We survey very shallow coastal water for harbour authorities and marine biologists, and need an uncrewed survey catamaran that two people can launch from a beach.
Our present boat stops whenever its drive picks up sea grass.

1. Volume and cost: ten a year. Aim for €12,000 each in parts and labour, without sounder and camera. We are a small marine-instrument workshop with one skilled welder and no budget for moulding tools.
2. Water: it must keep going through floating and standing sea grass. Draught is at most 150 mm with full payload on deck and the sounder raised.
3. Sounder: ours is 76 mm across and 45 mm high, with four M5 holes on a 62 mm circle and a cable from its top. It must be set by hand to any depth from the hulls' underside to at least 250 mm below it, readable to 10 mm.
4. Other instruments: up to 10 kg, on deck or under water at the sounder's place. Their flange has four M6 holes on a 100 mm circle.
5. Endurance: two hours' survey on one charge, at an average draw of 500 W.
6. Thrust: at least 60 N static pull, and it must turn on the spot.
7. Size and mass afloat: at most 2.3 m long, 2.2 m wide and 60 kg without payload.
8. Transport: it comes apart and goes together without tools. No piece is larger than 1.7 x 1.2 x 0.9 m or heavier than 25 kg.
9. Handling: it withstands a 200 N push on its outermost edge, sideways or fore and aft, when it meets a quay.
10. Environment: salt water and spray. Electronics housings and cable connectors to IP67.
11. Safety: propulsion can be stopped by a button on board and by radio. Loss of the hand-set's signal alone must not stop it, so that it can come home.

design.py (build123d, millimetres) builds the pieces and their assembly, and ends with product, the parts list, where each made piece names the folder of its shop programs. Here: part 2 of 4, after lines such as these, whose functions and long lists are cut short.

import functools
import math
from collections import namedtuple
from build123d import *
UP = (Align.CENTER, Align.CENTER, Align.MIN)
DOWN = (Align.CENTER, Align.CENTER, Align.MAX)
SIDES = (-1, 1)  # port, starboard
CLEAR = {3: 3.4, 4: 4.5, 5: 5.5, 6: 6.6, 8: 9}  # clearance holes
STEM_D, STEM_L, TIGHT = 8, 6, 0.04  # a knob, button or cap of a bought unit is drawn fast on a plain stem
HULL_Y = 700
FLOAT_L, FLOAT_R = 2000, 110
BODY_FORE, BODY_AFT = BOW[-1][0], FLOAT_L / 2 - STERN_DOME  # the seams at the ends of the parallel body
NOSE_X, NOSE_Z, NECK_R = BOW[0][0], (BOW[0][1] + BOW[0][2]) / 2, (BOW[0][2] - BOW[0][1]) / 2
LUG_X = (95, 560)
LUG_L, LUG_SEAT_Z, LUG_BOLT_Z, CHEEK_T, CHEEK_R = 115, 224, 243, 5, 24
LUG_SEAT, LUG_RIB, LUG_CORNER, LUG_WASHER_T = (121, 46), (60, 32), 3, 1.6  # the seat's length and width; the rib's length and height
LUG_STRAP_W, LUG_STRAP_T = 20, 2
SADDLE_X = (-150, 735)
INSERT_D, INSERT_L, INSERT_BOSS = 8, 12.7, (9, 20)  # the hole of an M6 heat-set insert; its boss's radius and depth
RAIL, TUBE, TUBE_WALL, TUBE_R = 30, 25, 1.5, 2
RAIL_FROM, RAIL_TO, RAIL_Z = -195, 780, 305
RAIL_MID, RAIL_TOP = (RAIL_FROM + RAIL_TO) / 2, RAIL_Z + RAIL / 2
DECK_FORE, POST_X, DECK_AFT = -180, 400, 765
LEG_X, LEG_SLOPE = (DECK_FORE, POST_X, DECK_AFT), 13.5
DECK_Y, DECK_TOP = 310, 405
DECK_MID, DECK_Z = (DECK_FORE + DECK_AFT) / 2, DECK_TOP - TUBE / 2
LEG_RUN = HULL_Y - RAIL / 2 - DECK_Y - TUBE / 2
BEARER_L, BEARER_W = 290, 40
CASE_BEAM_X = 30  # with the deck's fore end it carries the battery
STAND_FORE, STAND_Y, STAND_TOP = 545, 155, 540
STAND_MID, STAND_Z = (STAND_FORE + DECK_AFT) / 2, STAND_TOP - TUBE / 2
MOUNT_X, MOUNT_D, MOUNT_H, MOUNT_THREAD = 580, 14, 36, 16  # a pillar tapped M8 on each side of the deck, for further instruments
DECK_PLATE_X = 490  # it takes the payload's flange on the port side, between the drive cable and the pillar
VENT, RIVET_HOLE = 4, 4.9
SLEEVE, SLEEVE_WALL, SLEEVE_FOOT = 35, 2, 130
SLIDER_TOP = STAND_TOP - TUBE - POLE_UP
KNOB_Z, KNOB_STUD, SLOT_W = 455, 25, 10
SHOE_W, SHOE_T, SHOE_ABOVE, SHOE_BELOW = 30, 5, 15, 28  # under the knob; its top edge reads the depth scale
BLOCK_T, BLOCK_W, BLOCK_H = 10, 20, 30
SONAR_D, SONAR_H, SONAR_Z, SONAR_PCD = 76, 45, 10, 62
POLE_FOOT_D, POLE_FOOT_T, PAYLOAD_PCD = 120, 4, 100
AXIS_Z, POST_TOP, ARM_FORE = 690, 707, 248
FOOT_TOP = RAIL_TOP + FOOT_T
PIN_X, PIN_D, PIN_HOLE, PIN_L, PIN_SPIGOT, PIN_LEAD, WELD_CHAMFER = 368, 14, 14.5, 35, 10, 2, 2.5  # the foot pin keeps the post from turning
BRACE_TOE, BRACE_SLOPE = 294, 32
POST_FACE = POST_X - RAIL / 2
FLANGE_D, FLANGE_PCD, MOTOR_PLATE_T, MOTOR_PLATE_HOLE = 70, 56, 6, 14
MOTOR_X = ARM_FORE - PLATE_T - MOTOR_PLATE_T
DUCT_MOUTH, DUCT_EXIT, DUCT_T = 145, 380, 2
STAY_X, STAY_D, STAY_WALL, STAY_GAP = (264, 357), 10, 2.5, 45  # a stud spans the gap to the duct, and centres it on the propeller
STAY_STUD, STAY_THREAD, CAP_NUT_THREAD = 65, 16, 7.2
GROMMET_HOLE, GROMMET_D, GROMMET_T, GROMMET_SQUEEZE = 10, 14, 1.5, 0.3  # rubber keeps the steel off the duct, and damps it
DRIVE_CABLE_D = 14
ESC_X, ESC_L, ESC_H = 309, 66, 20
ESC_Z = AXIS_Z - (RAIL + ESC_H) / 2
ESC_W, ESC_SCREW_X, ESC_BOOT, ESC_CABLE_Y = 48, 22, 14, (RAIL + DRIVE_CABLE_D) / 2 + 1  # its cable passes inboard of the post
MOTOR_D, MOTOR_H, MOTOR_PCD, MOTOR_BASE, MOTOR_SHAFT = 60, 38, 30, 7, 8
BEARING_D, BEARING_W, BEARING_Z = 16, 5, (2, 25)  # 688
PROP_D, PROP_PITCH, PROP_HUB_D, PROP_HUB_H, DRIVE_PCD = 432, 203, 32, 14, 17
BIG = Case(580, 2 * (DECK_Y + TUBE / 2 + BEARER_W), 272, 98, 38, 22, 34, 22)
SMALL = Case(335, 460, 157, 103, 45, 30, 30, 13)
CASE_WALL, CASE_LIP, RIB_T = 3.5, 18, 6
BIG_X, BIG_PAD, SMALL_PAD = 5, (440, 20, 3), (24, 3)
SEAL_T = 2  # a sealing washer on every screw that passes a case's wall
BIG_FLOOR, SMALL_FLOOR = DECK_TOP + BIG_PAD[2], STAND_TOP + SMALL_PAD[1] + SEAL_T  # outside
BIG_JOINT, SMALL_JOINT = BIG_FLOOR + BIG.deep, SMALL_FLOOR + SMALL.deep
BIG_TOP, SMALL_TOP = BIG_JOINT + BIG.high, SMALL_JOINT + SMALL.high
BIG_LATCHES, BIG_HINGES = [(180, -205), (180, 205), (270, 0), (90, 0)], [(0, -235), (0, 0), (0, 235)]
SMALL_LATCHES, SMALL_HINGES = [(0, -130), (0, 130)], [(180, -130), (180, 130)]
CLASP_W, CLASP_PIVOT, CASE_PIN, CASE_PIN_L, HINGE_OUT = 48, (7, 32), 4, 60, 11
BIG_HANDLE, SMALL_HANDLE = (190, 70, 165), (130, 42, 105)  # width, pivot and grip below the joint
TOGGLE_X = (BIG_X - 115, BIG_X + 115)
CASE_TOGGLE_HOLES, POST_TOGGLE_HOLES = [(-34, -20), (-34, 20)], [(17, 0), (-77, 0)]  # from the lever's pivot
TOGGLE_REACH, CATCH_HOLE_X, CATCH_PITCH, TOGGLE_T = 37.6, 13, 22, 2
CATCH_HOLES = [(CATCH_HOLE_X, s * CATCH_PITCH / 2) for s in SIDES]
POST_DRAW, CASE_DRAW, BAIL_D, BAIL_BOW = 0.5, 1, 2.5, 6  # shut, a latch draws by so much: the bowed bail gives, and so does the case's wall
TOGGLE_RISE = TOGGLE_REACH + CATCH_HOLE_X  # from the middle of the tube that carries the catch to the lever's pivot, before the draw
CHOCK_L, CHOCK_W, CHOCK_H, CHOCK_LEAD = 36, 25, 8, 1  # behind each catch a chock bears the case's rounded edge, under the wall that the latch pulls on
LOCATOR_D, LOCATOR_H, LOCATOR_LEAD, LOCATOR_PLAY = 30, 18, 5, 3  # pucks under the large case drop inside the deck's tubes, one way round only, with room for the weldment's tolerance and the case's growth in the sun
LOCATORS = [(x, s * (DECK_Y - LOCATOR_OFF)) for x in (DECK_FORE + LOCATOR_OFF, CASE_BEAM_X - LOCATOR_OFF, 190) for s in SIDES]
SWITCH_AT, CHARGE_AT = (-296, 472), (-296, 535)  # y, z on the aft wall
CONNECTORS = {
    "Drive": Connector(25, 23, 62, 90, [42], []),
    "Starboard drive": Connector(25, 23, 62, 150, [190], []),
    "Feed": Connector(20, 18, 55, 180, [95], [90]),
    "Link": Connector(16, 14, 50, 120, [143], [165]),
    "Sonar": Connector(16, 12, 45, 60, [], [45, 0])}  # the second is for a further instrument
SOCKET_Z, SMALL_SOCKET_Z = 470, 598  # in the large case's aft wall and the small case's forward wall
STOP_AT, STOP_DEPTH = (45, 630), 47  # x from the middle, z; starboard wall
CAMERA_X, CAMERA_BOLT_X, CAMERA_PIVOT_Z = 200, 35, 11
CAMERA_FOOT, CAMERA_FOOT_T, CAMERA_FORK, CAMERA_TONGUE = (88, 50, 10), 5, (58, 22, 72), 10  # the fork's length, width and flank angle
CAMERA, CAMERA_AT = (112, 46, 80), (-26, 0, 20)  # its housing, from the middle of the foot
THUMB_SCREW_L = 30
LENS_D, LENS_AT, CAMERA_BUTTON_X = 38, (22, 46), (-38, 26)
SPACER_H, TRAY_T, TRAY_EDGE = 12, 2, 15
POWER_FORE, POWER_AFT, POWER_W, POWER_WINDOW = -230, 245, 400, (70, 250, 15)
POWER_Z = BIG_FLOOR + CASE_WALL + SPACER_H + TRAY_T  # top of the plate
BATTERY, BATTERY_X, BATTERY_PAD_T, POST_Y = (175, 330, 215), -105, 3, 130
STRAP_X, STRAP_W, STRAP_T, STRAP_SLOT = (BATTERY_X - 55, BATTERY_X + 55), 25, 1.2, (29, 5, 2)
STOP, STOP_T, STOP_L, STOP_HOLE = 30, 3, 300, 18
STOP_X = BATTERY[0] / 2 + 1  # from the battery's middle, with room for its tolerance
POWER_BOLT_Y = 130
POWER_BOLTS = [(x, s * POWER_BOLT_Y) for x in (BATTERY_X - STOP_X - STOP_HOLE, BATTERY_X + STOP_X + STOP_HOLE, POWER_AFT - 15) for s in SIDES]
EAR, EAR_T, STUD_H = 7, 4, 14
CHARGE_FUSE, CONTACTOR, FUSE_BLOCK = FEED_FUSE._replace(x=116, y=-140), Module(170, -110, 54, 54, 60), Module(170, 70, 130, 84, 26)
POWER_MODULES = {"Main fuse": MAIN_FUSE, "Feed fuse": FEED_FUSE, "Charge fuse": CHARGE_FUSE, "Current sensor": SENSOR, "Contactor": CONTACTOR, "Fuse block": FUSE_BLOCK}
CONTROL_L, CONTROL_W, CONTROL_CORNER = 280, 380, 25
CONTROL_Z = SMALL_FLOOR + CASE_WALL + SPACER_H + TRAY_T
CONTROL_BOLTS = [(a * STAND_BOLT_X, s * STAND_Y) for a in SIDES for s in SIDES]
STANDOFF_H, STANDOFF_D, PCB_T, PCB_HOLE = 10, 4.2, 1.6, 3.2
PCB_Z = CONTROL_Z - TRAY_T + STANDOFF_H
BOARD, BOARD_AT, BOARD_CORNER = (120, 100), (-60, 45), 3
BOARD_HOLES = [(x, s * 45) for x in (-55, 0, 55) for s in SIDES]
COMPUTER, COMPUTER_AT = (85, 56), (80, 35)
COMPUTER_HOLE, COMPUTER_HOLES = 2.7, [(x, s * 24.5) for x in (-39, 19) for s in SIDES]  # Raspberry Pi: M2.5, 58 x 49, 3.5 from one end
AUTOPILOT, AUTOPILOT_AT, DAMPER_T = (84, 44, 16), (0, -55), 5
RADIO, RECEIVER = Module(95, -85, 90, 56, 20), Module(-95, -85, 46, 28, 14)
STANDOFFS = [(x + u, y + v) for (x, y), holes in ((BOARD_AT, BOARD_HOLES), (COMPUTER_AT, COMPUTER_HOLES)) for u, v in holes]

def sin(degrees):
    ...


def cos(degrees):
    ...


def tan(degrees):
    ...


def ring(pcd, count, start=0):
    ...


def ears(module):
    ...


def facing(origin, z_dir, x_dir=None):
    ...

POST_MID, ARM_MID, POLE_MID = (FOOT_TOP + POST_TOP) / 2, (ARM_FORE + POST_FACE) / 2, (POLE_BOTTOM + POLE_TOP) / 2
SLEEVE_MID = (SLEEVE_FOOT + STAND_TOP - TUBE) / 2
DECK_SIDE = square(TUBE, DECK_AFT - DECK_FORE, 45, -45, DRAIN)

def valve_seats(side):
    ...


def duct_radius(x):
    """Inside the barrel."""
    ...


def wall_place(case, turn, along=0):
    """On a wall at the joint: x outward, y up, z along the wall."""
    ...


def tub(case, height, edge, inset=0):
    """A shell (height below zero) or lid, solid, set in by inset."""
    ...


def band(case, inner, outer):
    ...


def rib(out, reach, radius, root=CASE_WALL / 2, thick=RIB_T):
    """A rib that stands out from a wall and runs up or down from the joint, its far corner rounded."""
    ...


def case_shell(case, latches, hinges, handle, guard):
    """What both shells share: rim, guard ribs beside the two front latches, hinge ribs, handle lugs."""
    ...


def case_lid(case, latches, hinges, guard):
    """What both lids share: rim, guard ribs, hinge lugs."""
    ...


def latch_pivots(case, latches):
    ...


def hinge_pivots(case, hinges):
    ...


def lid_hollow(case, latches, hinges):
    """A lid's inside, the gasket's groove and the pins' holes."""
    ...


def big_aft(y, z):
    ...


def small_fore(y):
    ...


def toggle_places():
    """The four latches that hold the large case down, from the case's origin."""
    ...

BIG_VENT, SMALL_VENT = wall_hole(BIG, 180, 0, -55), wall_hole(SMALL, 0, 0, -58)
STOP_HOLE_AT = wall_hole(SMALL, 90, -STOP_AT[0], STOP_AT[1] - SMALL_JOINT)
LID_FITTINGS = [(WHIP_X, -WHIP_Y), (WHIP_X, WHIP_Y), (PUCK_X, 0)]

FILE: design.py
def make_small_shell():
    with BuildPart() as part:
        add(case_shell(SMALL, SMALL_LATCHES, SMALL_HINGES, SMALL_HANDLE, 50))
        with Locations(*[wall_place(SMALL, turn) * Pos(0, -CASE_LIP - 17) for turn in (90, 270)]):  # strap loops
            Box(16, 36, 50)
        add(tub(SMALL, -SMALL.deep, SMALL.foot, CASE_WALL), mode=Mode.SUBTRACT)
        for d, places in ((12.2, [SMALL_VENT]), (22.3, [STOP_HOLE_AT]), (CLEAR[6], [Pos(x, y, -SMALL.deep) for x, y in CONTROL_BOLTS]),
                          *[(kind.panel + 0.2, [small_fore(y)]) for kind in CONNECTORS.values() for y in kind.small]):
            with Locations(*places):
                Cylinder(d / 2, 3 * CASE_WALL, mode=Mode.SUBTRACT)
    return part.part


def make_small_lid():
    with BuildPart() as part:
        add(case_lid(SMALL, SMALL_LATCHES, SMALL_HINGES, 50))
        with Locations(*[wall_place(SMALL, turn, along) for turn in (90, 270) for along in (-98, 0, 98)]):  # nibs on the rim
            add(rib(9, 28, 8))
        add(lid_hollow(SMALL, SMALL_LATCHES, SMALL_HINGES), mode=Mode.SUBTRACT)
        with BuildSketch(Plane.XY.offset(SMALL.high)):  # sunk panels
            with Locations((-15, 0)):
                RectangleRounded(70, SMALL.width - 130, 8)
            with Locations((-85, 0), (50, 0)):
                RectangleRounded(16, SMALL.width - 90, 6)
        extrude(amount=-1.5, mode=Mode.SUBTRACT)
        with Locations(*[wall_place(SMALL, turn) * Pos(0, 46) for turn in (90, 270)]):  # sunk bands
            Box(2.4, 30, SMALL.length - 2 * SMALL.corner, mode=Mode.SUBTRACT)
        with Locations(wall_place(SMALL, 0) * Pos(0, 52)):
            Box(2.4, 26, 110, mode=Mode.SUBTRACT)
        with Locations(*[(x, y, SMALL.high) for x, y in LID_FITTINGS]):
            Hole(4.1, 2 * CASE_WALL)
    return part.part


def make_gasket(case):
    """Drawn free: the shell's rim squeezes it by 1."""
    with BuildPart() as part:
        extrude(Plane.XY.offset(-1) * band(case, 3, 8), amount=6)
    return part.part


def make_clasp():
    """A lid's latch about its pin: x outward, y up. Its hook lies under the shell's rim."""
    hook = -CLASP_PIVOT[1] - CASE_LIP
    with BuildPart() as part:
        with BuildSketch():
            Circle(6)
            Polygon((-4, 0), (-4, hook), (-16, hook), (-16, hook - 6), (-2, hook - 9), (2, hook - 48), (7, hook - 48), (6, hook), (6, 0), align=None)
            Circle(CASE_PIN / 2 + 0.02, mode=Mode.SUBTRACT)
        extrude(amount=CLASP_W / 2, both=True)
        with Locations((6.5, hook - 8)):
            Box(4, 30, CLASP_W - 16, mode=Mode.SUBTRACT)  # thumb recess
    return part.part


def make_case_pin():
    with BuildPart() as part:
        Cylinder(CASE_PIN / 2, CASE_PIN_L)
        chamfer(part.edges().filter_by(GeomType.CIRCLE), 0.4)
    return part.part


def make_handle(handle):
    """Folded down on its wall: x outward, y up, from the joint."""
    width, pivot, grip = handle
    with BuildPart() as part:
        with BuildSketch(Plane((4, 0, 0), x_dir=(0, 0, -1), z_dir=(1, 0, 0))):
            with Locations((0, -grip + 100)):
                RectangleRounded(width + 14, 214, 30)
                RectangleRounded(width - 14, 186, 16, mode=Mode.SUBTRACT)
            with Locations((0, 8 - pivot)):
                Rectangle(2 * width, 300, align=(Align.CENTER, Align.MIN), mode=Mode.SUBTRACT)
        extrude(amount=16)
        fillet(part.edges().group_by(Axis.X)[-1], 4)
        with Locations(*[(12, -pivot, s * (width / 2 + 7)) for s in SIDES]):
            Cylinder(4, 0.4)  # bosses against the lugs
    return part.part


def make_handle_grip():
    with BuildPart() as part:
        with BuildSketch(Plane.XY.shift_origin((12, -BIG_HANDLE[2], 0))):
            with Locations((2, 0)):
                RectangleRounded(26, 26, 10)
            Rectangle(16, 14, mode=Mode.SUBTRACT)
        extrude(amount=BIG_HANDLE[0] / 2 - 25, both=True)
    return part.part


def make_pressure_valve():
    with BuildPart() as part:
        with BuildSketch():
            Circle(21)
            with PolarLocations(22, 12):
                Circle(2.5, mode=Mode.SUBTRACT)
        extrude(amount=20)
        Cylinder(6, CASE_WALL + 4, align=DOWN)
    return part.part


def make_name_plate():
    with BuildPart() as part:
        with BuildSketch():
            RectangleRounded(108, 26, 3)
        extrude(amount=1.5)
    return part.part


def make_case_locator():
    """Under the case's floor, which lies on z = 0."""
    with BuildPart() as part:
        Cylinder(LOCATOR_D / 2, LOCATOR_H, align=DOWN)
        chamfer(part.edges().group_by(Axis.Z)[0], LOCATOR_LEAD)
        Hole(3)  # M6
    return part.part


def make_case_chock():
    """Origin on the bearer, under the case's wall; +y is outboard."""
    with BuildPart() as part:
        with BuildSketch(Plane.YZ):
            with Locations((-TUBE_R, 0)):
                Rectangle(CHOCK_W, CHOCK_H, align=(Align.MAX, Align.MIN))
            with Locations((0, BIG_FLOOR - DECK_TOP)):
                RectangleRounded(BIG.width, BIG.deep, BIG.foot, align=(Align.MAX, Align.MIN), mode=Mode.SUBTRACT)
        extrude(amount=CHOCK_L / 2, both=True)
        chamfer(part.edges().group_by(Axis.Z)[0], CHOCK_LEAD)
    return part.part


def make_toggle_base(holes, d):
    """Toggle latch 110: its back on z = 0, the pivot over x = 0, the bail toward +x. The fixing holes lie clear of the lever."""
    with BuildPart() as part:
        with BuildSketch():
            with Locations((-27, 0)):
                RectangleRounded(70, 21, 5)
            (x0, y0), (x1, y1) = holes
            SlotCenterPoint(((x0 + x1) / 2, (y0 + y1) / 2), holes[0], 14)
            with Locations(*holes):
                Circle(d / 2, mode=Mode.SUBTRACT)
        extrude(amount=TOGGLE_T)
        with BuildSketch(Plane.XZ):  # the safety catch springs through the lever, and must be pushed aside to open it
            Polygon((-48, 0), (-48, 26), (-49, 26), (-50.5, 22.2), (-49, 22.2), (-49, 0), align=None)
        extrude(amount=4, both=True)
        with Locations(*[(0, s * 9.5, 0) for s in SIDES]):
            Box(10, TOGGLE_T, 18, align=UP)
        with Locations(facing((0, 0, 12), (0, 1, 0))):
            Cylinder(2.5, 27)
    return part.part


def make_toggle_lever():
    with BuildPart() as part:
        with BuildSketch(Plane.XZ):
            Polygon((9, 6), (9, 18), (4, 22), (-60, 22), (-69, 26), (-70, 24), (-60, 19), (-50, 16), (-16, 4), (6, 4), align=None)
        extrude(amount=12.7, both=True)
        with Locations((0, 0, 20)):
            Box(130, 21.4, 30, align=DOWN, mode=Mode.SUBTRACT)
        with Locations(facing((0, 0, 12), (0, 1, 0))):
            Cylinder(2.55, 30, mode=Mode.SUBTRACT)
        with Locations(facing((-9, 0, 9), (0, 1, 0))):
            Cylinder(BAIL_D / 2 + 0.05, 30, mode=Mode.SUBTRACT)
        with Locations((-47.5, 0, 21)):  # for the safety catch
            Box(3.4, 9, 4, mode=Mode.SUBTRACT)
    return part.part


def make_toggle_bail():
    """Spring wire with a bow in each leg, drawn free."""
    side = [(-9, 10.7, 9), (-9, 15.2, 9), (0, 15.2, 9 + BAIL_BOW), (26, 15.2, 9 + BAIL_BOW), (TOGGLE_REACH + BAIL_D / 2, 15.2, 9)]
    with BuildPart() as part:
        with BuildLine() as wire:
            FilletPolyline(*side, *[(x, -y, z) for x, y, z in reversed(side)], radius=2.2)
        with BuildSketch(Plane(side[0], z_dir=(0, 1, 0))):
            Circle(BAIL_D / 2)
        sweep(path=wire.wire())
    return part.part


def make_toggle_catch(width, holes=()):
    """The bail bears on x = 0. Without holes it is welded on."""
    with BuildPart() as part:
        with BuildSketch():
            with Locations((10, 0)):
                RectangleRounded(20, width, 3)
            for hole in holes:
                with Locations(hole):
                    Circle(RIVET_HOLE / 2, mode=Mode.SUBTRACT)
        extrude(amount=TOGGLE_T)
        with BuildSketch(Plane.XZ):
            Polygon((2, 0), (2, 2), (0, 2), (0, 13), (4, 15), (3, 17), (-2, 14), (-2, 1), (-1, 0), align=None)
        extrude(amount=9.5, both=True)
    return part.part


# ---------------------------------------------------------------- on the lids
def stem():
    with BuildPart() as part:
        Cylinder((STEM_D + TIGHT) / 2, STEM_L, align=DOWN)
    return part.part


def antenna_foot(height):
    with BuildPart() as part:
        Cylinder(9, 6, align=UP)
        Cylinder(8, height, align=UP)
        Cylinder(4, CASE_WALL + 9, align=DOWN)  # M8 x 0.75 bulkhead
    return part.part


def whip():
    with BuildPart() as part:
        with BuildSketch(Plane.XZ):
            Polygon((0, 0), (8, 0), (8, 120), (4.5, 175), (4, 228), (2.5, 230), (0, 230), align=None)
        revolve(axis=Axis.Z)
    return part.part


def make_antenna(fold):
    """A whip on a knuckle, folded forward by so many degrees."""
    with BuildPart() as part:
        add(antenna_foot(43))
        with Locations((0, 0, 43)):
            Sphere(8.5)
            add(whip(), rotation=(0, -fold, 0))
    return part.part


def make_satellite_base():
    with BuildPart() as part:
        Cylinder(21, 16, align=UP)
        with Locations((0, 0, 16)):
            Hole(STEM_D / 2, STEM_L + 1)
        Cylinder(4, CASE_WALL + 9, align=DOWN)
    return part.part


def make_satellite_dome():
    with BuildPart() as part:
        Cylinder(20, 22, align=UP)
        fillet(part.edges().group_by(Axis.Z)[-1], 16)
        add(stem())
    return part.part


CAMERA_NUT_SEAT = facing((0, -CAMERA_FORK[1] / 2, CAMERA_PIVOT_Z), (0, -1, 0), (1, 0, 0))


def make_thumb_screw():
    """Its long neck brings the knob out from under the camera."""
    with BuildPart() as part:
        Cylinder(4.5, 20, align=UP)
        with BuildSketch(Plane.XY.offset(20)):
            Circle(8)
            with PolarLocations(9, 6):
                Circle(2.5, mode=Mode.SUBTRACT)
        extrude(amount=14)
        add(shank(5, THUMB_SCREW_L))
    return part.part


def make_camera_foot():
    with BuildPart() as part:
        with BuildSketch():
            RectangleRounded(*CAMERA_FOOT)
            with Locations(*[(s * CAMERA_BOLT_X, 0) for s in SIDES]):
                Circle(CLEAR[4] / 2, mode=Mode.SUBTRACT)
        extrude(amount=CAMERA_FOOT_T)
        with BuildSketch(Plane.XZ):  # fork
            Trapezoid(CAMERA_FORK[0], CAMERA_AT[2], CAMERA_FORK[2], align=(Align.CENTER, Align.MIN))
        extrude(amount=CAMERA_FORK[1] / 2, both=True)
        with Locations((0, 0, CAMERA_FOOT_T)):
            Box(CAMERA_FORK[0], CAMERA_TONGUE + 0.6, CAMERA_AT[2], align=UP, mode=Mode.SUBTRACT)
        with BuildSketch(Plane(CAMERA_NUT_SEAT)):  # it holds the nut captive
            Circle(7)
            add(hexagon(HEX[5][0] - TIGHT), mode=Mode.SUBTRACT)
        extrude(amount=HEX[5][1])
        with Locations(facing((0, 0, CAMERA_PIVOT_Z), (0, 1, 0))):  # the M5 pivot of action camera mounts
            Cylinder(CLEAR[5] / 2, CAMERA_FORK[1], mode=Mode.SUBTRACT)
    return part.part


LENS_SEAT = facing(Vector(CAMERA_AT) + (LENS_AT[0], CAMERA[1] / 2, LENS_AT[1]), (0, 1, 0))  # it looks to starboard
CLASP_SEAT = facing(Vector(CAMERA_AT) + (-CAMERA[0] / 2, 0, CAMERA[2] / 2), (-1, 0, 0), (0, 0, 1))
BUTTON_SEATS = [Pos(Vector(CAMERA_AT) + (x, 0, CAMERA[2])) for x in CAMERA_BUTTON_X]


def make_camera():
    with BuildPart() as part:
        with Locations(CAMERA_AT):
            Box(*CAMERA, align=UP)
        fillet(part.edges(), 8)
        with BuildSketch(Plane.XZ.offset(CAMERA[1] / 2).shift_origin((CAMERA_AT[0], -CAMERA[1] / 2, CAMERA_AT[2] + CAMERA[2] / 2))):  # the door's window
            RectangleRounded(CAMERA[0] - 50, CAMERA[2] - 36, 3)
        extrude(amount=-1.5, mode=Mode.SUBTRACT)
        with Locations((0, 0, CAMERA_FOOT_T + 0.5)):
            Box(30, CAMERA_TONGUE, CAMERA_AT[2] - CAMERA_FOOT_T + 1, align=UP)
        with Locations(CLASP_SEAT, *BUTTON_SEATS):
            Hole(STEM_D / 2, STEM_L + 1)
        with Locations(LENS_SEAT):
            Hole((LENS_D - TIGHT) / 2, STEM_L)
        with Locations(facing((0, 0, CAMERA_PIVOT_Z), (0, 1, 0))):
            Cylinder(CLEAR[5] / 2, 40, mode=Mode.SUBTRACT)
    return part.part


def make_camera_lens():
    with BuildPart() as part:
        Cylinder(LENS_D / 2, 2 * STEM_L)
        chamfer(part.edges().group_by(Axis.Z)[-1], 2)
    return part.part


def make_camera_fitting(length, width, height):
    """The door's clasp, or a button."""
    with BuildPart() as part:
        Box(length, width, height, align=UP)
        fillet(part.edges().filter_by(Axis.Y), 2)
        add(stem())
    return part.part


# ---------------------------------------------------------------- inside the cases
def power_plate_cuts():
    """Holes and strap slots."""
    with BuildSketch() as cuts:
        with Locations(*POWER_BOLTS):
            Circle(CLEAR[6] / 2)
        with Locations(*[ear for module in POWER_MODULES.values() for ear in ears(module)]):
            Circle(CLEAR[4] / 2)
        with Locations(*[(x, s * (BATTERY[1] + STRAP_SLOT[1]) / 2) for x in STRAP_X for s in SIDES]):
            RectangleRounded(*STRAP_SLOT)
        with Locations((BATTERY_X, 0)):
            RectangleRounded(*POWER_WINDOW)
    return cuts.sketch


def make_power_plate():
    with BuildPart() as part:
        for mode, inset in ((Mode.ADD, 0), (Mode.SUBTRACT, TRAY_T)):  # a channel, bent at one thickness
            with BuildSketch(Plane.YZ.offset(POWER_FORE)) as section:
                with Locations((0, inset)):
                    Rectangle(POWER_W - 2 * inset, TRAY_EDGE, align=(Align.CENTER, Align.MIN))
                fillet(section.vertices().group_by(Axis.Y)[0], 2 * TRAY_T - inset)
            extrude(amount=POWER_AFT - POWER_FORE, mode=mode)
        extrude(power_plate_cuts(), amount=TRAY_T, mode=Mode.SUBTRACT)
    return part.part


def make_battery_stop():
    with BuildPart() as part:
        with BuildSketch(Plane.YZ):
            Polygon((0, 0), (STOP, 0), (STOP, STOP_T), (STOP_T, STOP_T), (STOP_T, STOP), (0, STOP), align=None)
        extrude(amount=STOP_L / 2, both=True)
        with Locations(*[(s * POWER_BOLT_Y, STOP_HOLE, STOP_T) for s in SIDES]):
            Hole(CLEAR[6] / 2)
    return part.part


def make_pad(length, width, thick):
    with BuildPart() as part:
        with BuildSketch():
            RectangleRounded(length, width, 3)
        extrude(amount=thick)
    return part.part


def make_stand_pad():
    return make_washer(6.4, *SMALL_PAD)


BATTERY_PAD = (BATTERY[0] - 5, BATTERY[1] - 5, BATTERY_PAD_T)
DAMPER = (*AUTOPILOT[:2], DAMPER_T)


def make_battery():
    with BuildPart() as part:
        Box(*BATTERY, align=UP)
        fillet(part.edges().filter_by(Axis.Z), 8)
        with Locations(*[(0, s * POST_Y, BATTERY[2]) for s in SIDES]):  # M8 terminals
            Cylinder(11, 6, align=UP)
            Cylinder(4, STUD_H, align=UP)
    return part.part


def make_strap():
    """Round the battery and under the plate, whose top is z = 0."""
    low, high = -TRAY_T, BATTERY_PAD_T + BATTERY[2]
    with BuildPart() as part:
        with BuildSketch(Plane.YZ.shift_origin((0, 0, (low + high) / 2))):
            RectangleRounded(BATTERY[1] + 2 * STRAP_T, high - low + 2 * STRAP_T, STRAP_T)
            Rectangle(BATTERY[1], high - low, mode=Mode.SUBTRACT)
        extrude(amount=STRAP_W / 2, both=True)
        with Locations((0, 40, high + STRAP_T)):
            Box(STRAP_W + 7, 42, 11, align=UP)  # cam buckle
    return part.part


def studs(module):
    """A module's terminals, from its middle."""
    if module is FUSE_BLOCK:  # plus and minus, then a fused way and a return for each drive
        return [(-20, -50), (-20, 50), (25, -40), (25, -15), (25, 15), (25, 40)]
    return [(0, s * module.length / 4) for s in SIDES]


def make_module(module, terminals=True, round_body=False):
    with BuildPart() as part:
        with BuildSketch():
            SlotOverall(module.length + 4 * EAR, 2 * EAR + 2, rotation=90)
            with Locations(*[(0, s * (module.length / 2 + EAR)) for s in SIDES]):
                Circle(CLEAR[4] / 2, mode=Mode.SUBTRACT)
        extrude(amount=EAR_T)
        with BuildSketch():
            Circle(module.length / 2) if round_body else RectangleRounded(module.width, module.length, 4)
        extrude(amount=module.height)
        fillet(part.edges().group_by(Axis.Z)[-1], 2)
        if terminals:
            with Locations(*[(x, y, module.height) for x, y in studs(module)]):
                Cylinder(6.5, 5, align=UP)
                Cylinder(3, STUD_H, align=UP)
    return part.part


def control_plate_blank():
    with BuildSketch() as sketch:
        RectangleRounded(CONTROL_L, CONTROL_W, CONTROL_CORNER)
        with Locations(*CONTROL_BOLTS):
            Circle(CLEAR[6] / 2, mode=Mode.SUBTRACT)
        with Locations(*ears(RADIO), *ears(RECEIVER)):
            Circle(CLEAR[4] / 2, mode=Mode.SUBTRACT)
    return sketch.sketch


def make_control_plate():
    with BuildPart() as part:
        extrude(control_plate_blank(), amount=TRAY_T)
        with Locations(*[(x, y, TRAY_T) for x, y in STANDOFFS]):
            Hole(STANDOFF_D / 2)
    return part.part


def bare_board(size, holes, d):
    with BuildPart() as part:
        with BuildSketch():
            RectangleRounded(*size, BOARD_CORNER)
            with Locations(*holes):
                Circle(d / 2, mode=Mode.SUBTRACT)
        extrude(amount=PCB_T)
    return part.part


def make_supply_board():
    return bare_board(BOARD, BOARD_HOLES, PCB_HOLE)


def make_computer():
    with BuildPart() as part:
        add(bare_board(COMPUTER, COMPUTER_HOLES, COMPUTER_HOLE))
        with Locations((0, 0, PCB_T)):
            with Locations((34, -10), (34, 10)):
                Box(17, 15, 14, align=UP)  # Ethernet and USB
            with Locations((-10, 24)):
                Box(50, 5, 8, align=UP)  # header
            with Locations((-4, 0)):
                with GridLocations(4, 0, 6, 1):
                    Box(2, 22, 10, align=UP)  # heat sink
    return part.part


def make_autopilot():
    with BuildPart() as part:
        Box(*AUTOPILOT, align=UP)
        fillet(part.edges().filter_by(Axis.Z), 5)
        with Locations((0, 0, AUTOPILOT[2])):
            with GridLocations(18, 26, 4, 2):
                Box(12, 5, 2, mode=Mode.SUBTRACT)  # sockets
    return part.part


def keyed(kind, play):
    """The section of a plug's nose."""
    radius = kind.coupling / 2 - 3
    with BuildSketch() as sketch:
        Circle(radius - play)
        for turn in (0, kind.keys):
            with PolarLocations(radius, 1, turn):
                Rectangle(3 - 2 * play, 2 - 2 * play)
    return sketch.sketch


def make_socket(kind):
    """A sealed panel socket on a wall's outer face: flange, keyed coupling outside, thread inside."""
    with BuildPart() as part:
        Cylinder(kind.panel / 2 + 3, 4, align=UP)
        Cylinder(kind.coupling / 2, 14, align=UP)
        Cylinder(kind.panel / 2, 15, align=DOWN)
        extrude(Plane.XY.offset(14) * keyed(kind, 0), amount=-8, mode=Mode.SUBTRACT)
    return part.part


def make_plug(kind):
    """Its ring is screwed on the socket of that kind."""
    r, length = kind.coupling / 2, kind.length
    with BuildPart() as part:
        with BuildSketch(Plane.XZ):
            Polygon((r, 5), (r + 4, 5), (r + 4, 20), (r + 1, 22), (r + 1, length - 12), (r - 2, length), (0, length), (0, 14), (r, 14), align=None)
        revolve(axis=Axis.Z)
        extrude(Plane.XY.offset(14) * keyed(kind, 0.2), amount=-7)
    return part.part


def make_socket_cap(kind):
    with BuildPart() as part:
        with Locations((0, 0, 5)):
            Cylinder(kind.coupling / 2 + 3, 13, align=UP)
            fillet(part.edges().group_by(Axis.Z)[-1], 2)
            Cylinder(kind.coupling / 2, 9, align=UP, mode=Mode.SUBTRACT)
    return part.part


def make_charge_socket():
    with BuildPart() as part:
        Cylinder(17, 34, align=UP)  # with its screw cap
        fillet(part.edges().group_by(Axis.Z)[-1], 6)
        Cylinder(8, 15, align=DOWN)
    return part.part


def make_main_switch():
    with BuildPart() as part:
        Cylinder(28, 20, align=UP)
        fillet(part.edges().group_by(Axis.Z)[-1], 6)
        Cylinder(12.5, 40, align=DOWN)
        with Locations((0, 0, 20)):
            Hole(STEM_D / 2, STEM_L + 1)
        with Locations((0, -7, -40), (0, 7, -40)):
            Cylinder(3, STUD_H, align=DOWN)
    return part.part


def make_switch_knob():
    with BuildPart() as part:
        Cylinder(14, 4, align=UP)
        Box(10, 34, 16, align=UP)
        fillet(part.edges().group_by(Axis.Z)[-1], 3)
        add(stem())
    return part.part


def make_stop_body():
    with BuildPart() as part:
        Cylinder(14.75, 11, align=UP)
        Cylinder(11, STOP_DEPTH, align=DOWN)  # 22 mm panel hole
        with Locations((0, 0, 11)):
            Hole(STEM_D / 2, STEM_L + 1)
    return part.part


def make_stop_head():
    with BuildPart() as part:
        Cylinder(9, 9, align=UP)
        with Locations((0, 0, 9)):
            Cylinder(20, 19, align=UP)
        fillet(part.edges().group_by(Axis.Z)[-1], 9)
        add(stem())
    return part.part


# ---------------------------------------------------------------- standard parts
HEX = {3: (5.5, 2.4, 4), 4: (7, 3.2, 5), 5: (8, 4.7, 6.2), 6: (10, 5.2, 7), 8: (13, 6.8, 9.2)}  # across flats, height of the hexagon, of a lock nut
SOCKET_HEAD = {2.5: (4.5, 2), 3: (5.5, 2.5), 4: (7, 3), 5: (8.5, 4), 6: (10, 5)}  # head, key


def hexagon(flats):
    with BuildSketch() as sketch:
        RegularPolygon(flats / 2, 6, major_radius=False)
    return sketch.sketch


def shank(d, length):
    with BuildPart() as part:
        Cylinder(d / 2, length, align=DOWN)
        chamfer(part.edges().group_by(Axis.Z)[0], 0.1 * d)
    return part.part


def make_cap_screw(d, length):
    head, key = SOCKET_HEAD[d]
    with BuildPart() as part:
        Cylinder(head / 2, d, align=UP)
        chamfer(part.edges().group_by(Axis.Z)[-1], 0.1 * d)
        add(shank(d, length))
        extrude(Plane.XY.offset(d) * hexagon(key), amount=-0.55 * d, mode=Mode.SUBTRACT)
    return part.part


def make_button_screw(d, length):
    head, high = {4: (7.6, 2.2), 5: (9.5, 2.75), 6: (10.5, 3.3)}[d]
    with BuildPart() as part:
        with BuildSketch(Plane.XZ):
            with BuildLine():
                Polyline((0.4 * d, high), (0, high), (0, 0), (head / 2, 0), (head / 2, 0.15 * high))
                RadiusArc((head / 2, 0.15 * high), (0.4 * d, high), -d)
            make_face()
        revolve(axis=Axis.Z)
        add(shank(d, length))
        extrude(Plane.XY.offset(high) * hexagon(SOCKET_HEAD[d - 1][1]), amount=-0.6 * high, mode=Mode.SUBTRACT)
    return part.part


def make_countersunk_screw(d, length):
    with BuildPart() as part:
        Cone(d / 2, 1.12 * d, 0.62 * d, align=DOWN)
        add(shank(d, length))
        extrude(hexagon(SOCKET_HEAD[d - 1][1]), amount=-0.45 * d, mode=Mode.SUBTRACT)
    return part.part


def make_carriage_bolt(length):
    """M6, DIN 603."""
    with BuildPart() as part:
        with BuildSketch(Plane.XZ):
            with BuildLine():
                Polyline((0, 3.5), (0, 0), (8, 0), (8, 0.6))
                TangentArc((0, 3.5), (8, 0.6), tangent=(1, 0))
            make_face()
        revolve(axis=Axis.Z)
        Box(6, 6, 4, align=DOWN)
        add(shank(6, length))
    return part.part


def make_cap_nut(d, hexagon_h, high, thread, flange=0):
    flats = HEX[d][0]
    with BuildPart() as part:
        Cylinder(0.475 * flats, high, align=UP)
        fillet(part.edges().group_by(Axis.Z)[-1], 0.45 * flats)
        extrude(hexagon(flats), amount=hexagon_h)
        if flange:
            Cylinder(flange / 2, 1.1, align=UP)
        Cylinder(d / 2, thread, align=UP, mode=Mode.SUBTRACT)
    return part.part


def make_panel_nut(d, flats, high):
    with BuildPart() as part:
        extrude(hexagon(flats), amount=high)
        Cylinder(d / 2, high, align=UP, mode=Mode.SUBTRACT)
    return part.part


def make_lock_nut(d, flange=0):
    flats, high, whole = HEX[d]
    with BuildPart() as part:
        extrude(hexagon(flats), amount=high)
        with Locations((0, 0, high)):
            Cone(0.47 * flats, 0.4 * flats, whole - high, align=UP)
        if flange:
            Cylinder(flange / 2, 1.1, align=UP)
        Cylinder(d / 2, whole, align=UP, mode=Mode.SUBTRACT)
    return part.part


def make_washer(bore, outside, thick):
    with BuildPart() as part:
        Cylinder(outside / 2, thick, align=UP)
        Cylinder(bore / 2, 2 * thick, mode=Mode.SUBTRACT)
    return part.part


def wings():
    with BuildPart() as part:
        Cone(6, 5, 7.8, align=UP)
        for s in SIDES:
            with BuildSketch(Plane.XZ):
                with Locations((s * 10.2, 10.8)):
                    Circle(4.8)
                Polygon((s * 3.5, 1), (s * 13, 7), (s * 6.5, 13.5), (s * 3.5, 7), align=None)
            extrude(amount=1.2, both=True)
    return part.part


def make_wing_nut():
    with BuildPart() as part:
        add(wings())
        Cylinder(4.5, 10, align=UP)  # collar with the nylon ring
        Cylinder(3, 16, align=UP, mode=Mode.SUBTRACT)
    return part.part


def make_wing_screw(length):
    with BuildPart() as part:
        add(wings())
        add(shank(6, length))
    return part.part


def make_insert():
    """Its knurl is drawn as it lies melted into the hole."""
    with BuildPart() as part:
        Cylinder((INSERT_D + TIGHT) / 2, INSERT_L, align=DOWN)
        Cylinder(3, INSERT_L, align=DOWN, mode=Mode.SUBTRACT)
    return part.part


def make_blind_rivet():
    grip = TOGGLE_T + TUBE_WALL
    with BuildPart() as part:
        with BuildSketch(Plane.XZ):
            Polygon((0, 1), (1.5, 1), (1.5, 2), (3.5, 1.6), (4.8, 0.6), (4.8, 0), (2.4, 0), (2.4, -grip), (3.3, -grip), (3.5, -grip - 2), (2.4, -grip - 5), (0, -grip - 5), align=None)
        revolve(axis=Axis.Z)
    return part.part


def make_tube_plug(w, h):
    """Its barbed ribs are drawn as a plain spigot."""
    with BuildPart() as part:
        with BuildSketch():
            RectangleRounded(w, h, TUBE_R)
        extrude(amount=2.5)
        fillet(part.edges().group_by(Axis.Z)[-1], 1)
        with BuildSketch():
            RectangleRounded(w - 2 * TUBE_WALL + TIGHT, h - 2 * TUBE_WALL + TIGHT, 1)
            RectangleRounded(w - 4 * TUBE_WALL, h - 4 * TUBE_WALL, 1, mode=Mode.SUBTRACT)
        extrude(amount=-10)
    return part.part


def make_cable_tie(size):
    """Drawn shut round a square tube, and the drive cable that lies on its +y face."""
    half, cable = size / 2, DRIVE_CABLE_D
    with BuildPart() as part:
        for mode, out in ((Mode.ADD, 1.2), (Mode.SUBTRACT, 0)):
            with BuildSketch():
                RectangleRounded(size + 2 * out, size + 2 * out, TUBE_R + out)
                top = half + cable + 1 + out
                Polygon((-half - out, half - TUBE_R), (half + out, half - TUBE_R), (cable / 2 + out, top - 3), (cable / 4, top), (-cable / 4, top), (-cable / 2 - out, top - 3), align=None)
            extrude(amount=2.4, both=True, mode=mode)
        with Locations((half + 3.5, 0)):
            Box(5, 7, 7)  # ratchet head
    return part.part


# ---------------------------------------------------------------- where each copy stands
FLIP = Rot(180, 0, 0)
HULLS = [Pos(0, s * HULL_Y, 0) for s in SIDES]
BIG_AT, SMALL_AT = Pos(BIG_X, 0, BIG_JOINT), Pos(STAND_MID, 0, SMALL_JOINT)
POWER_AT, CONTROL_AT = Pos(0, 0, POWER_Z), Pos(STAND_MID, 0, CONTROL_Z)
TOGGLE_PARTS = ("base", "lever", "bail")
CAMERA_PLACE = Pos(CAMERA_X, 0, BIG_TOP)


def forward(x, z=AXIS_Z):
    """On both drives, with z toward the bow and y up."""
    return [hull * facing((x, 0, z), (-1, 0, 0), (0, -1, 0)) for hull in HULLS]


def aft(x, z=AXIS_Z):
    return [hull * facing((x, 0, z), (1, 0, 0), (0, 1, 0)) for hull in HULLS]


def upright(x, y, z):
    """A tube on end, its +Z face aft."""
    return facing((x, y, z), (1, 0, 0), (0, 0, 1))


def raised(places, z):
    return [at * Pos(0, 0, z) for at in places]


def behind(places, grip):
    """The nuts of screws at these places."""
    return [at * Pos(0, 0, -grip) * FLIP for at in places]


def spread(places, points, z=0):
    return [at * Pos(x, y, z) for at in places for x, y in points]


def mitred(x, z, turns, half):
    return [Pos(x, 0, z) * Rot(0, 0, turn) * Pos(0, -half, 0) for turn in turns]


def across(xs, z, out):
    """On each hull at these stations, z outboard and so far from the hull's middle."""
    return [hull * facing((x, s * out, z), (0, s, 0), (1, 0, 0)) for s, hull in zip(SIDES, HULLS) for x in xs]


def module_at(plate, module):
    return [plate * Pos(module.x, module.y)]

def placing():
    at = {}
    leg = facing((0, -DECK_Y - TUBE / 2 - LEG_RUN / 2, DECK_Z - LEG_RUN / 2 * tan(LEG_SLOPE)), (-1, 0, 0), (0, -cos(LEG_SLOPE), -sin(LEG_SLOPE)))
    at["Deck side"] = mitred(DECK_MID, DECK_Z, (0, 180), DECK_Y)
    at["Deck end"] = mitred(DECK_MID, DECK_Z, (270, 90), DECK_SIDE.length / 2)
    at["Deck beam"] = [Pos(x, 0, DECK_Z) * Rot(0, 0, 90) for x in (POST_X, CASE_BEAM_X)]
    at["Sleeve beam"] = [Pos(STAND_FORE, s * (DECK_Y - TUBE / 2 + SLEEVE / 2) / 2, DECK_Z) * Rot(0, 0, 90) for s in SIDES]
    at["Pole sleeve"] = [upright(STAND_FORE, 0, SLEEVE_MID)]
    at["Stand upright"] = [Pos(x, s * STAND_Y, (DECK_TOP + STAND_TOP - TUBE) / 2) * Rot(0, 0, 90 - 90 * s) * Rot(0, -90, 0) for x in (STAND_FORE, DECK_AFT) for s in SIDES]
    at["Stand side"] = mitred(STAND_MID, STAND_Z, (0, 180), STAND_Y)
    at["Stand end"] = mitred(STAND_MID, STAND_Z, (270, 90), (DECK_AFT - STAND_FORE) / 2)
    at["Case bearer"] = mitred(BIG_X, DECK_Z, (180, 0), BEARER_W / 2 - BIG.width / 2)
    at["Leg"] = [Pos(x, 0, 0) * Rot(0, 0, turn) * leg for turn in (0, 180) for x in LEG_X]
    at["Side rail"] = [hull * Pos(RAIL_MID, 0, RAIL_Z) for hull in HULLS]
    at["Rail plug"] = forward(RAIL_FROM, RAIL_Z) + aft(RAIL_TO, RAIL_Z)
    at["Bearer plug"] = [place * facing((s * BEARER_L / 2, 0, 0), (s, 0, 0), (0, 1, 0)) for place in at["Case bearer"] for s in SIDES]
    at["Case pad"] = [Pos(DECK_FORE + BIG_PAD[0] / 2 + TUBE, s * DECK_Y, DECK_TOP) for s in SIDES] + [Pos(x, 0, DECK_TOP) * Rot(0, 0, 90) for x in (DECK_FORE, CASE_BEAM_X)]
    at["Case chock"] = [Pos(x, s * BIG.width / 2, DECK_TOP) * Rot(0, 0, 90 - 90 * s) for s in SIDES for x in TOGGLE_X]
    at["Mount pillar"] = [Pos(MOUNT_X, s * DECK_Y, DECK_TOP) for s in SIDES]
    at["Deck plate"] = [Pos(DECK_PLATE_X, -DECK_Y, DECK_TOP)]

    at["Port float"], at["Starboard float"] = HULLS[:1], HULLS[1:]
    for name in ("Left bow panel", "Right bow panel", "Forefoot tape", "Crown tape", "Keel tape"):
        at[name] = HULLS
    at["Nose cap"], at["Stern cap"] = forward(NOSE_X, NOSE_Z), aft(BODY_AFT, FLOAT_R)
    at["Float valve"] = [hull * seat for s, hull in zip(SIDES, HULLS) for seat in valve_seats(s)]
    at["Lug patch"] = at["Lug base"] = spread(HULLS, [(x, 0) for x in LUG_X])
    at["Lug cheek"] = [place * facing((0, s * RAIL / 2, LUG_SEAT_Z), (0, s, 0), (-s, 0, 0)) for place in at["Lug base"] for s in SIDES]
    grip = RAIL + 2 * CHEEK_T
    at["Lug strap"] = [hull * facing((x, -s * grip / 2, LUG_SEAT_Z), (0, -s, 0), (s, 0, 0)) for s, hull in zip(SIDES, HULLS) for x in LUG_X]
    at["Cheek bolt"] = across(LUG_X, LUG_BOLT_Z, grip / 2)
    at["Cheek nut"] = behind(at["Cheek bolt"], grip + LUG_STRAP_T)
    at["Lug washer"] = across(LUG_X, RAIL_Z, grip / 2)
    at["Lug wing nut"] = [place * Rot(0, 0, -35) for place in raised(at["Lug washer"], LUG_WASHER_T)]
    at["Lug bolt"] = behind(at["Lug washer"], grip + LUG_STRAP_T)
    at["Saddle"] = [hull * Pos(x, 0, 0) * Rot(0, 0, 90 + 90 * s) for s, hull in zip(SIDES, HULLS) for x in SADDLE_X]
    at["Saddle insert"] = raised(at["Saddle"], RAIL_Z - RAIL / 2)
    at["Rail bush"] = raised(at["Saddle insert"], TUBE_WALL)
    at["Saddle washer"] = raised(at["Saddle"], RAIL_TOP)
    at["Saddle screw"] = raised(at["Saddle washer"], 0.5)

    at["Post foot"] = at["Post pin"] = at["Post socket"] = spread(HULLS, [(POST_X, 0)], RAIL_TOP)
    at["Foot pin"] = spread(HULLS, [(PIN_X, 0)], RAIL_TOP)
    at["Motor post"] = [hull * upright(POST_X, 0, POST_MID) for hull in HULLS]
    at["Post brace"] = [hull * facing((BRACE_TOE, 0, FOOT_TOP), (0, -1, 0), (cos(BRACE_SLOPE), 0, sin(BRACE_SLOPE))) * Pos((POST_FACE - BRACE_TOE) / cos(BRACE_SLOPE) / 2, 0, 0) for hull in HULLS]
    at["Motor arm"] = spread(HULLS, [(ARM_MID, 0)], AXIS_Z)
    at["Motor flange"] = forward(ARM_FORE)
    at["Post plug"] = spread(HULLS, [(POST_X, 0)], POST_TOP)
    at["Lock pin"] = behind(across([PIN_X], RAIL_Z, RAIL / 2), RAIL)
    fore, rear = ([hull * Pos(x, 0, AXIS_Z) * Rot(turn, 0, 0) for hull in HULLS for turn in range(0, 360, 90)] for x in STAY_X)
    at["Fore stay"], at["Aft stay"] = raised(fore, RAIL / 2), raised(rear, RAIL / 2)
    at["Duct grommet"] = [place * Pos(0, 0, duct_radius(x)) for k in (0, 4) for x, row in zip(STAY_X, (fore, rear)) for place in row[k:k + 4]]
    at["Stay nut"] = behind(at["Duct grommet"], GROMMET_T - GROMMET_SQUEEZE)
    at["Stay cap nut"] = raised(at["Duct grommet"], DUCT_T + GROMMET_T - GROMMET_SQUEEZE)
    at["Stay stud"] = raised(at["Stay cap nut"], CAP_NUT_THREAD - 0.7)
    at["Duct"] = forward(DUCT_EXIT)
    at["Motor plate"] = aft(MOTOR_X)
    at["Motor screw"] = spread(at["Motor plate"], ring(MOTOR_PCD, 4, 45), MOTOR_PLATE_T)
    at["Flange screw"] = spread(aft(ARM_FORE), ring(FLANGE_PCD, 4, 45))
    motors = forward(MOTOR_X)
    for name in ("base", "stator", "coils", "bell", "magnets", "shaft"):
        at[f"Motor {name}"] = motors
    at["Bearing outer ring"] = at["Bearing inner ring"] = [motor * Pos(0, 0, z) for motor in motors for z in BEARING_Z]
    at["Motor shim"], at["Motor circlip"] = raised(motors, BEARING_Z[1] + BEARING_W), raised(motors, BEARING_Z[0] - 0.8)
    at["Port propeller"], at["Starboard propeller"] = ([place] for place in raised(motors, MOTOR_H))
    at["Propeller washer"] = raised(motors, MOTOR_H + PROP_HUB_H)
    at["Propeller nut"] = raised(at["Propeller washer"], 2)
    at["Speed controller"] = [hull * Pos(ESC_X, 0, ESC_Z) * Rot(90 + 90 * s, 0, 0) for s, hull in zip(SIDES, HULLS)]
    at["Controller screw"] = behind(spread(HULLS, [(ESC_X + s * ESC_SCREW_X, 0) for s in SIDES], ESC_Z), ESC_H / 2)
    at["Post tie"] = [hull * Pos(POST_X, 0, z) * Rot(0, 0, -90) for hull in HULLS for z in (455, 530)]
    at["Leg tie"] = [place * facing((x, 0, 0), (1, 0, 0), (0, s, 0)) for s, place in zip(SIDES, at["Leg"][1::3]) for x in (-110, 40)]

    toggles = [BIG_AT * place for place in toggle_places()] + [facing((POST_X, s * (HULL_Y + RAIL / 2), RAIL_Z + TOGGLE_RISE + POST_DRAW), (0, s, 0), (0, 0, -1)) for s in SIDES]
    for part in TOGGLE_PARTS:
        at[f"Case toggle {part}"], at[f"Post toggle {part}"] = toggles[:4], toggles[4:]
    catches = spread(toggles[:4], [(TOGGLE_REACH + CASE_DRAW, 0)]) + spread(toggles[4:], [(TOGGLE_REACH + POST_DRAW, 0)])
    at["Case toggle catch"], at["Post toggle catch"] = catches[:4], catches[4:]
    at["Catch rivet"] = spread(catches[:4], CATCH_HOLES, TOGGLE_T)
    at["Toggle nut"] = spread(toggles[:4], CASE_TOGGLE_HOLES, TOGGLE_T)
    at["Toggle seal"] = behind(at["Toggle nut"], TOGGLE_T + CASE_WALL)
    at["Toggle screw"] = raised(at["Toggle seal"], SEAL_T)
    at["Toggle rivet"] = spread(toggles[4:], POST_TOGGLE_HOLES, TOGGLE_T)

    at["Sonar pole"] = [upright(STAND_FORE, 0, POLE_MID)]
    at["Pole foot"] = [Pos(STAND_FORE, 0, SONAR_Z + SONAR_H)]
    at["Sounder"] = [Pos(STAND_FORE, 0, SONAR_Z)]
    at["Sounder screw"] = spread(at["Pole foot"], ring(SONAR_PCD, 4), POLE_FOOT_T)
    at["Pole slider"] = [Pos(STAND_FORE, 0, SLIDER_TOP)]
    at["Nut block"] = [upright(STAND_FORE + TUBE / 2 - TUBE_WALL - BLOCK_T, 0, KNOB_Z)]
    at["Clamp shoe"] = [upright(STAND_FORE + SLEEVE / 2, 0, KNOB_Z)]
    at["Knob washer"] = raised(at["Clamp shoe"], SHOE_T)
    at["Clamp knob"] = raised(at["Knob washer"], 2)

    for size, place, case, latches, hinges, vent in (("Large", BIG_AT, BIG, BIG_LATCHES, BIG_HINGES, BIG_VENT), ("Small", SMALL_AT, SMALL, SMALL_LATCHES, SMALL_HINGES, SMALL_VENT)):
        at[f"{size} case shell"] = at[f"{size} case lid"] = at[f"{size} case gasket"] = [place]
        at[f"{size} case latch"] = [place * pivot for pivot in latch_pivots(case, latches)]
        at[f"{size} case pin"] = at[f"{size} case latch"] + [place * pivot for pivot in hinge_pivots(case, hinges)]
        at[f"{size} case handle"] = [place * wall_place(case, latches[0][0])]
        at[f"{size} case valve"] = [place * vent]
    at["Large case grip"] = at["Large case handle"]
    at["Small case name plate"] = [SMALL_AT * facing((SMALL.length / 2 + SMALL.rim, 0, -13.1), (1, 0, 0), (0, 1, 0))]

    at["Case locator"] = [Pos(x, y, BIG_FLOOR) for x, y in LOCATORS]
    at["Locator seal"] = raised(at["Case locator"], CASE_WALL)
    at["Locator screw"] = raised(at["Locator seal"], SEAL_T)
    at["Plate seal"] = [Pos(x, y, BIG_FLOOR) * FLIP for x, y in POWER_BOLTS]
    at["Plate bolt"] = raised(at["Plate seal"], SEAL_T)
    at["Plate spacer"] = [Pos(x, y, BIG_FLOOR + CASE_WALL) for x, y in POWER_BOLTS] + spread([Pos(STAND_MID, 0, SMALL_FLOOR + CASE_WALL)], CONTROL_BOLTS)
    at["Power plate"] = raised([POWER_AT], -TRAY_T)
    at["Battery stop"] = [POWER_AT * Pos(BATTERY_X + s * STOP_X, 0) * Rot(0, 0, -90 * s) for s in SIDES]
    at["Plate nut"] = spread([POWER_AT], POWER_BOLTS[:4], STOP_T) + spread([POWER_AT], POWER_BOLTS[4:])
    at["Battery pad"] = [POWER_AT * Pos(BATTERY_X, 0)]
    at["Battery"] = raised(at["Battery pad"], BATTERY_PAD_T)
    at["Battery strap"] = spread([POWER_AT], [(x, 0) for x in STRAP_X])
    for name, module in POWER_MODULES.items():
        at[name] = module_at(POWER_AT, module)
    at["Radio"], at["Receiver"] = module_at(CONTROL_AT, RADIO), module_at(CONTROL_AT, RECEIVER)
    at["Module screw"] = spread([POWER_AT], [ear for module in POWER_MODULES.values() for ear in ears(module)], EAR_T) + spread([CONTROL_AT], ears(RADIO) + ears(RECEIVER), EAR_T)
    at["Module nut"] = behind(at["Module screw"], EAR_T + TRAY_T)
    at["Main switch"] = [BIG_AT * big_aft(*SWITCH_AT)]
    at["Main switch knob"] = raised(at["Main switch"], 20)
    at["Charge socket"] = [BIG_AT * big_aft(*CHARGE_AT)]
    for name, kind in CONNECTORS.items():
        at[f"{name} socket"] = at[f"{name} plug"] = [BIG_AT * big_aft(y, SOCKET_Z) for y in kind.large] + [SMALL_AT * small_fore(y) for y in kind.small]
    at["Sonar plug"], at["Socket cap"] = at["Sonar socket"][:1], at["Sonar socket"][1:]
    at["Large panel nut"] = behind(at["Drive socket"] + at["Starboard drive socket"] + at["Main switch"], CASE_WALL)
    at["Feed panel nut"] = behind(at["Feed socket"], CASE_WALL)
    at["Small panel nut"] = behind(at["Charge socket"] + at["Link socket"] + at["Sonar socket"], CASE_WALL)
    at["Camera foot"] = at["Camera"] = [CAMERA_PLACE]
    for name, seats in (("Camera lens", [LENS_SEAT]), ("Camera clasp", [CLASP_SEAT]), ("Camera button", BUTTON_SEATS)):
        at[name] = [CAMERA_PLACE * seat for seat in seats]
    at["Camera foot nut"] = spread([CAMERA_PLACE], [(s * CAMERA_BOLT_X, 0) for s in SIDES], CAMERA_FOOT_T)
    at["Camera foot seal"] = behind(at["Camera foot nut"], CAMERA_FOOT_T + CASE_WALL)
    at["Camera foot screw"] = raised(at["Camera foot seal"], SEAL_T)
    at["Camera screw"] = [CAMERA_PLACE * facing((0, CAMERA_FORK[1] / 2, CAMERA_PIVOT_Z), (0, 1, 0), (1, 0, 0))]
    at["Camera nut"] = [CAMERA_PLACE * CAMERA_NUT_SEAT]

    at["Stand pad"] = spread([Pos(STAND_MID, 0, STAND_TOP)], CONTROL_BOLTS)
    at["Stand seal"] = raised(at["Stand pad"], SMALL_PAD[1])
    at["Stand bush"] = raised(at["Stand pad"], TUBE_WALL - TUBE)
    at["Control plate"] = raised([CONTROL_AT], -TRAY_T)
    at["Stand bolt"] = spread([CONTROL_AT], CONTROL_BOLTS)
    at["Stand nut"] = behind(at["Stand bolt"], CONTROL_Z - STAND_TOP + TUBE)
    standoffs = spread(at["Control plate"], STANDOFFS)
    at["Standoff"], at["Computer standoff"] = standoffs[:len(BOARD_HOLES)], standoffs[len(BOARD_HOLES):]
    at["Supply board"], at["Computer"] = ([Pos(STAND_MID + x, y, PCB_Z)] for x, y in (BOARD_AT, COMPUTER_AT))
    at["Board screw"], at["Computer screw"] = (raised(at[name], STANDOFF_H + PCB_T) for name in ("Standoff", "Computer standoff"))
    at["Autopilot damper"] = spread([CONTROL_AT], [AUTOPILOT_AT])
    at["Autopilot"] = raised(at["Autopilot damper"], DAMPER_T)
    at["Stop button"] = [SMALL_AT * STOP_HOLE_AT]
    at["Stop button head"], at["Stop button nut"] = raised(at["Stop button"], 11), behind(at["Stop button"], CASE_WALL)
    fittings = spread([Pos(STAND_MID, 0, SMALL_TOP)], LID_FITTINGS)
    at["Antenna seal"] = fittings
    at["Radio antenna"], at["Receiver antenna"], at["Satellite antenna"] = ([place] for place in raised(fittings, SEAL_T))
    at["Satellite dome"], at["Antenna nut"] = raised(at["Satellite antenna"], 16), behind(fittings, CASE_WALL)
    return at


AT = placing()


def placed(name, piece):
    return [place * piece for place in AT[name]]


def copies(name, *numbers):
    return [f"{name}-{n}" for n in numbers or range(1, len(AT[name]) + 1)]


def point(name, number=1, offset=(0, 0, 0)):
    return (AT[name][number - 1] * Pos(offset)).position


def rounded(vector):
    return [round(v, 4) + 0.0 for v in vector]


# ---------------------------------------------------------------- what each piece is
def thread(male, d, pitch, start, end, xy=(0, 0)):
    return {"male": male, "d": d, "pitch": pitch, "from": [*xy, start], "to": [*xy, end]}


def made(name, material, finish, **more):
    return {name: {"folder": name.lower().replace(" ", "_"), "material": material, "finish": finish, **more}}


def bought(name, sold_as, material, finish, grams=None, threads=None, **more):
    return {name: {"bought": sold_as, "material": material, "finish": finish, **({"grams": grams} if grams else {}), **({"threads": threads} if threads else {}), **more}}
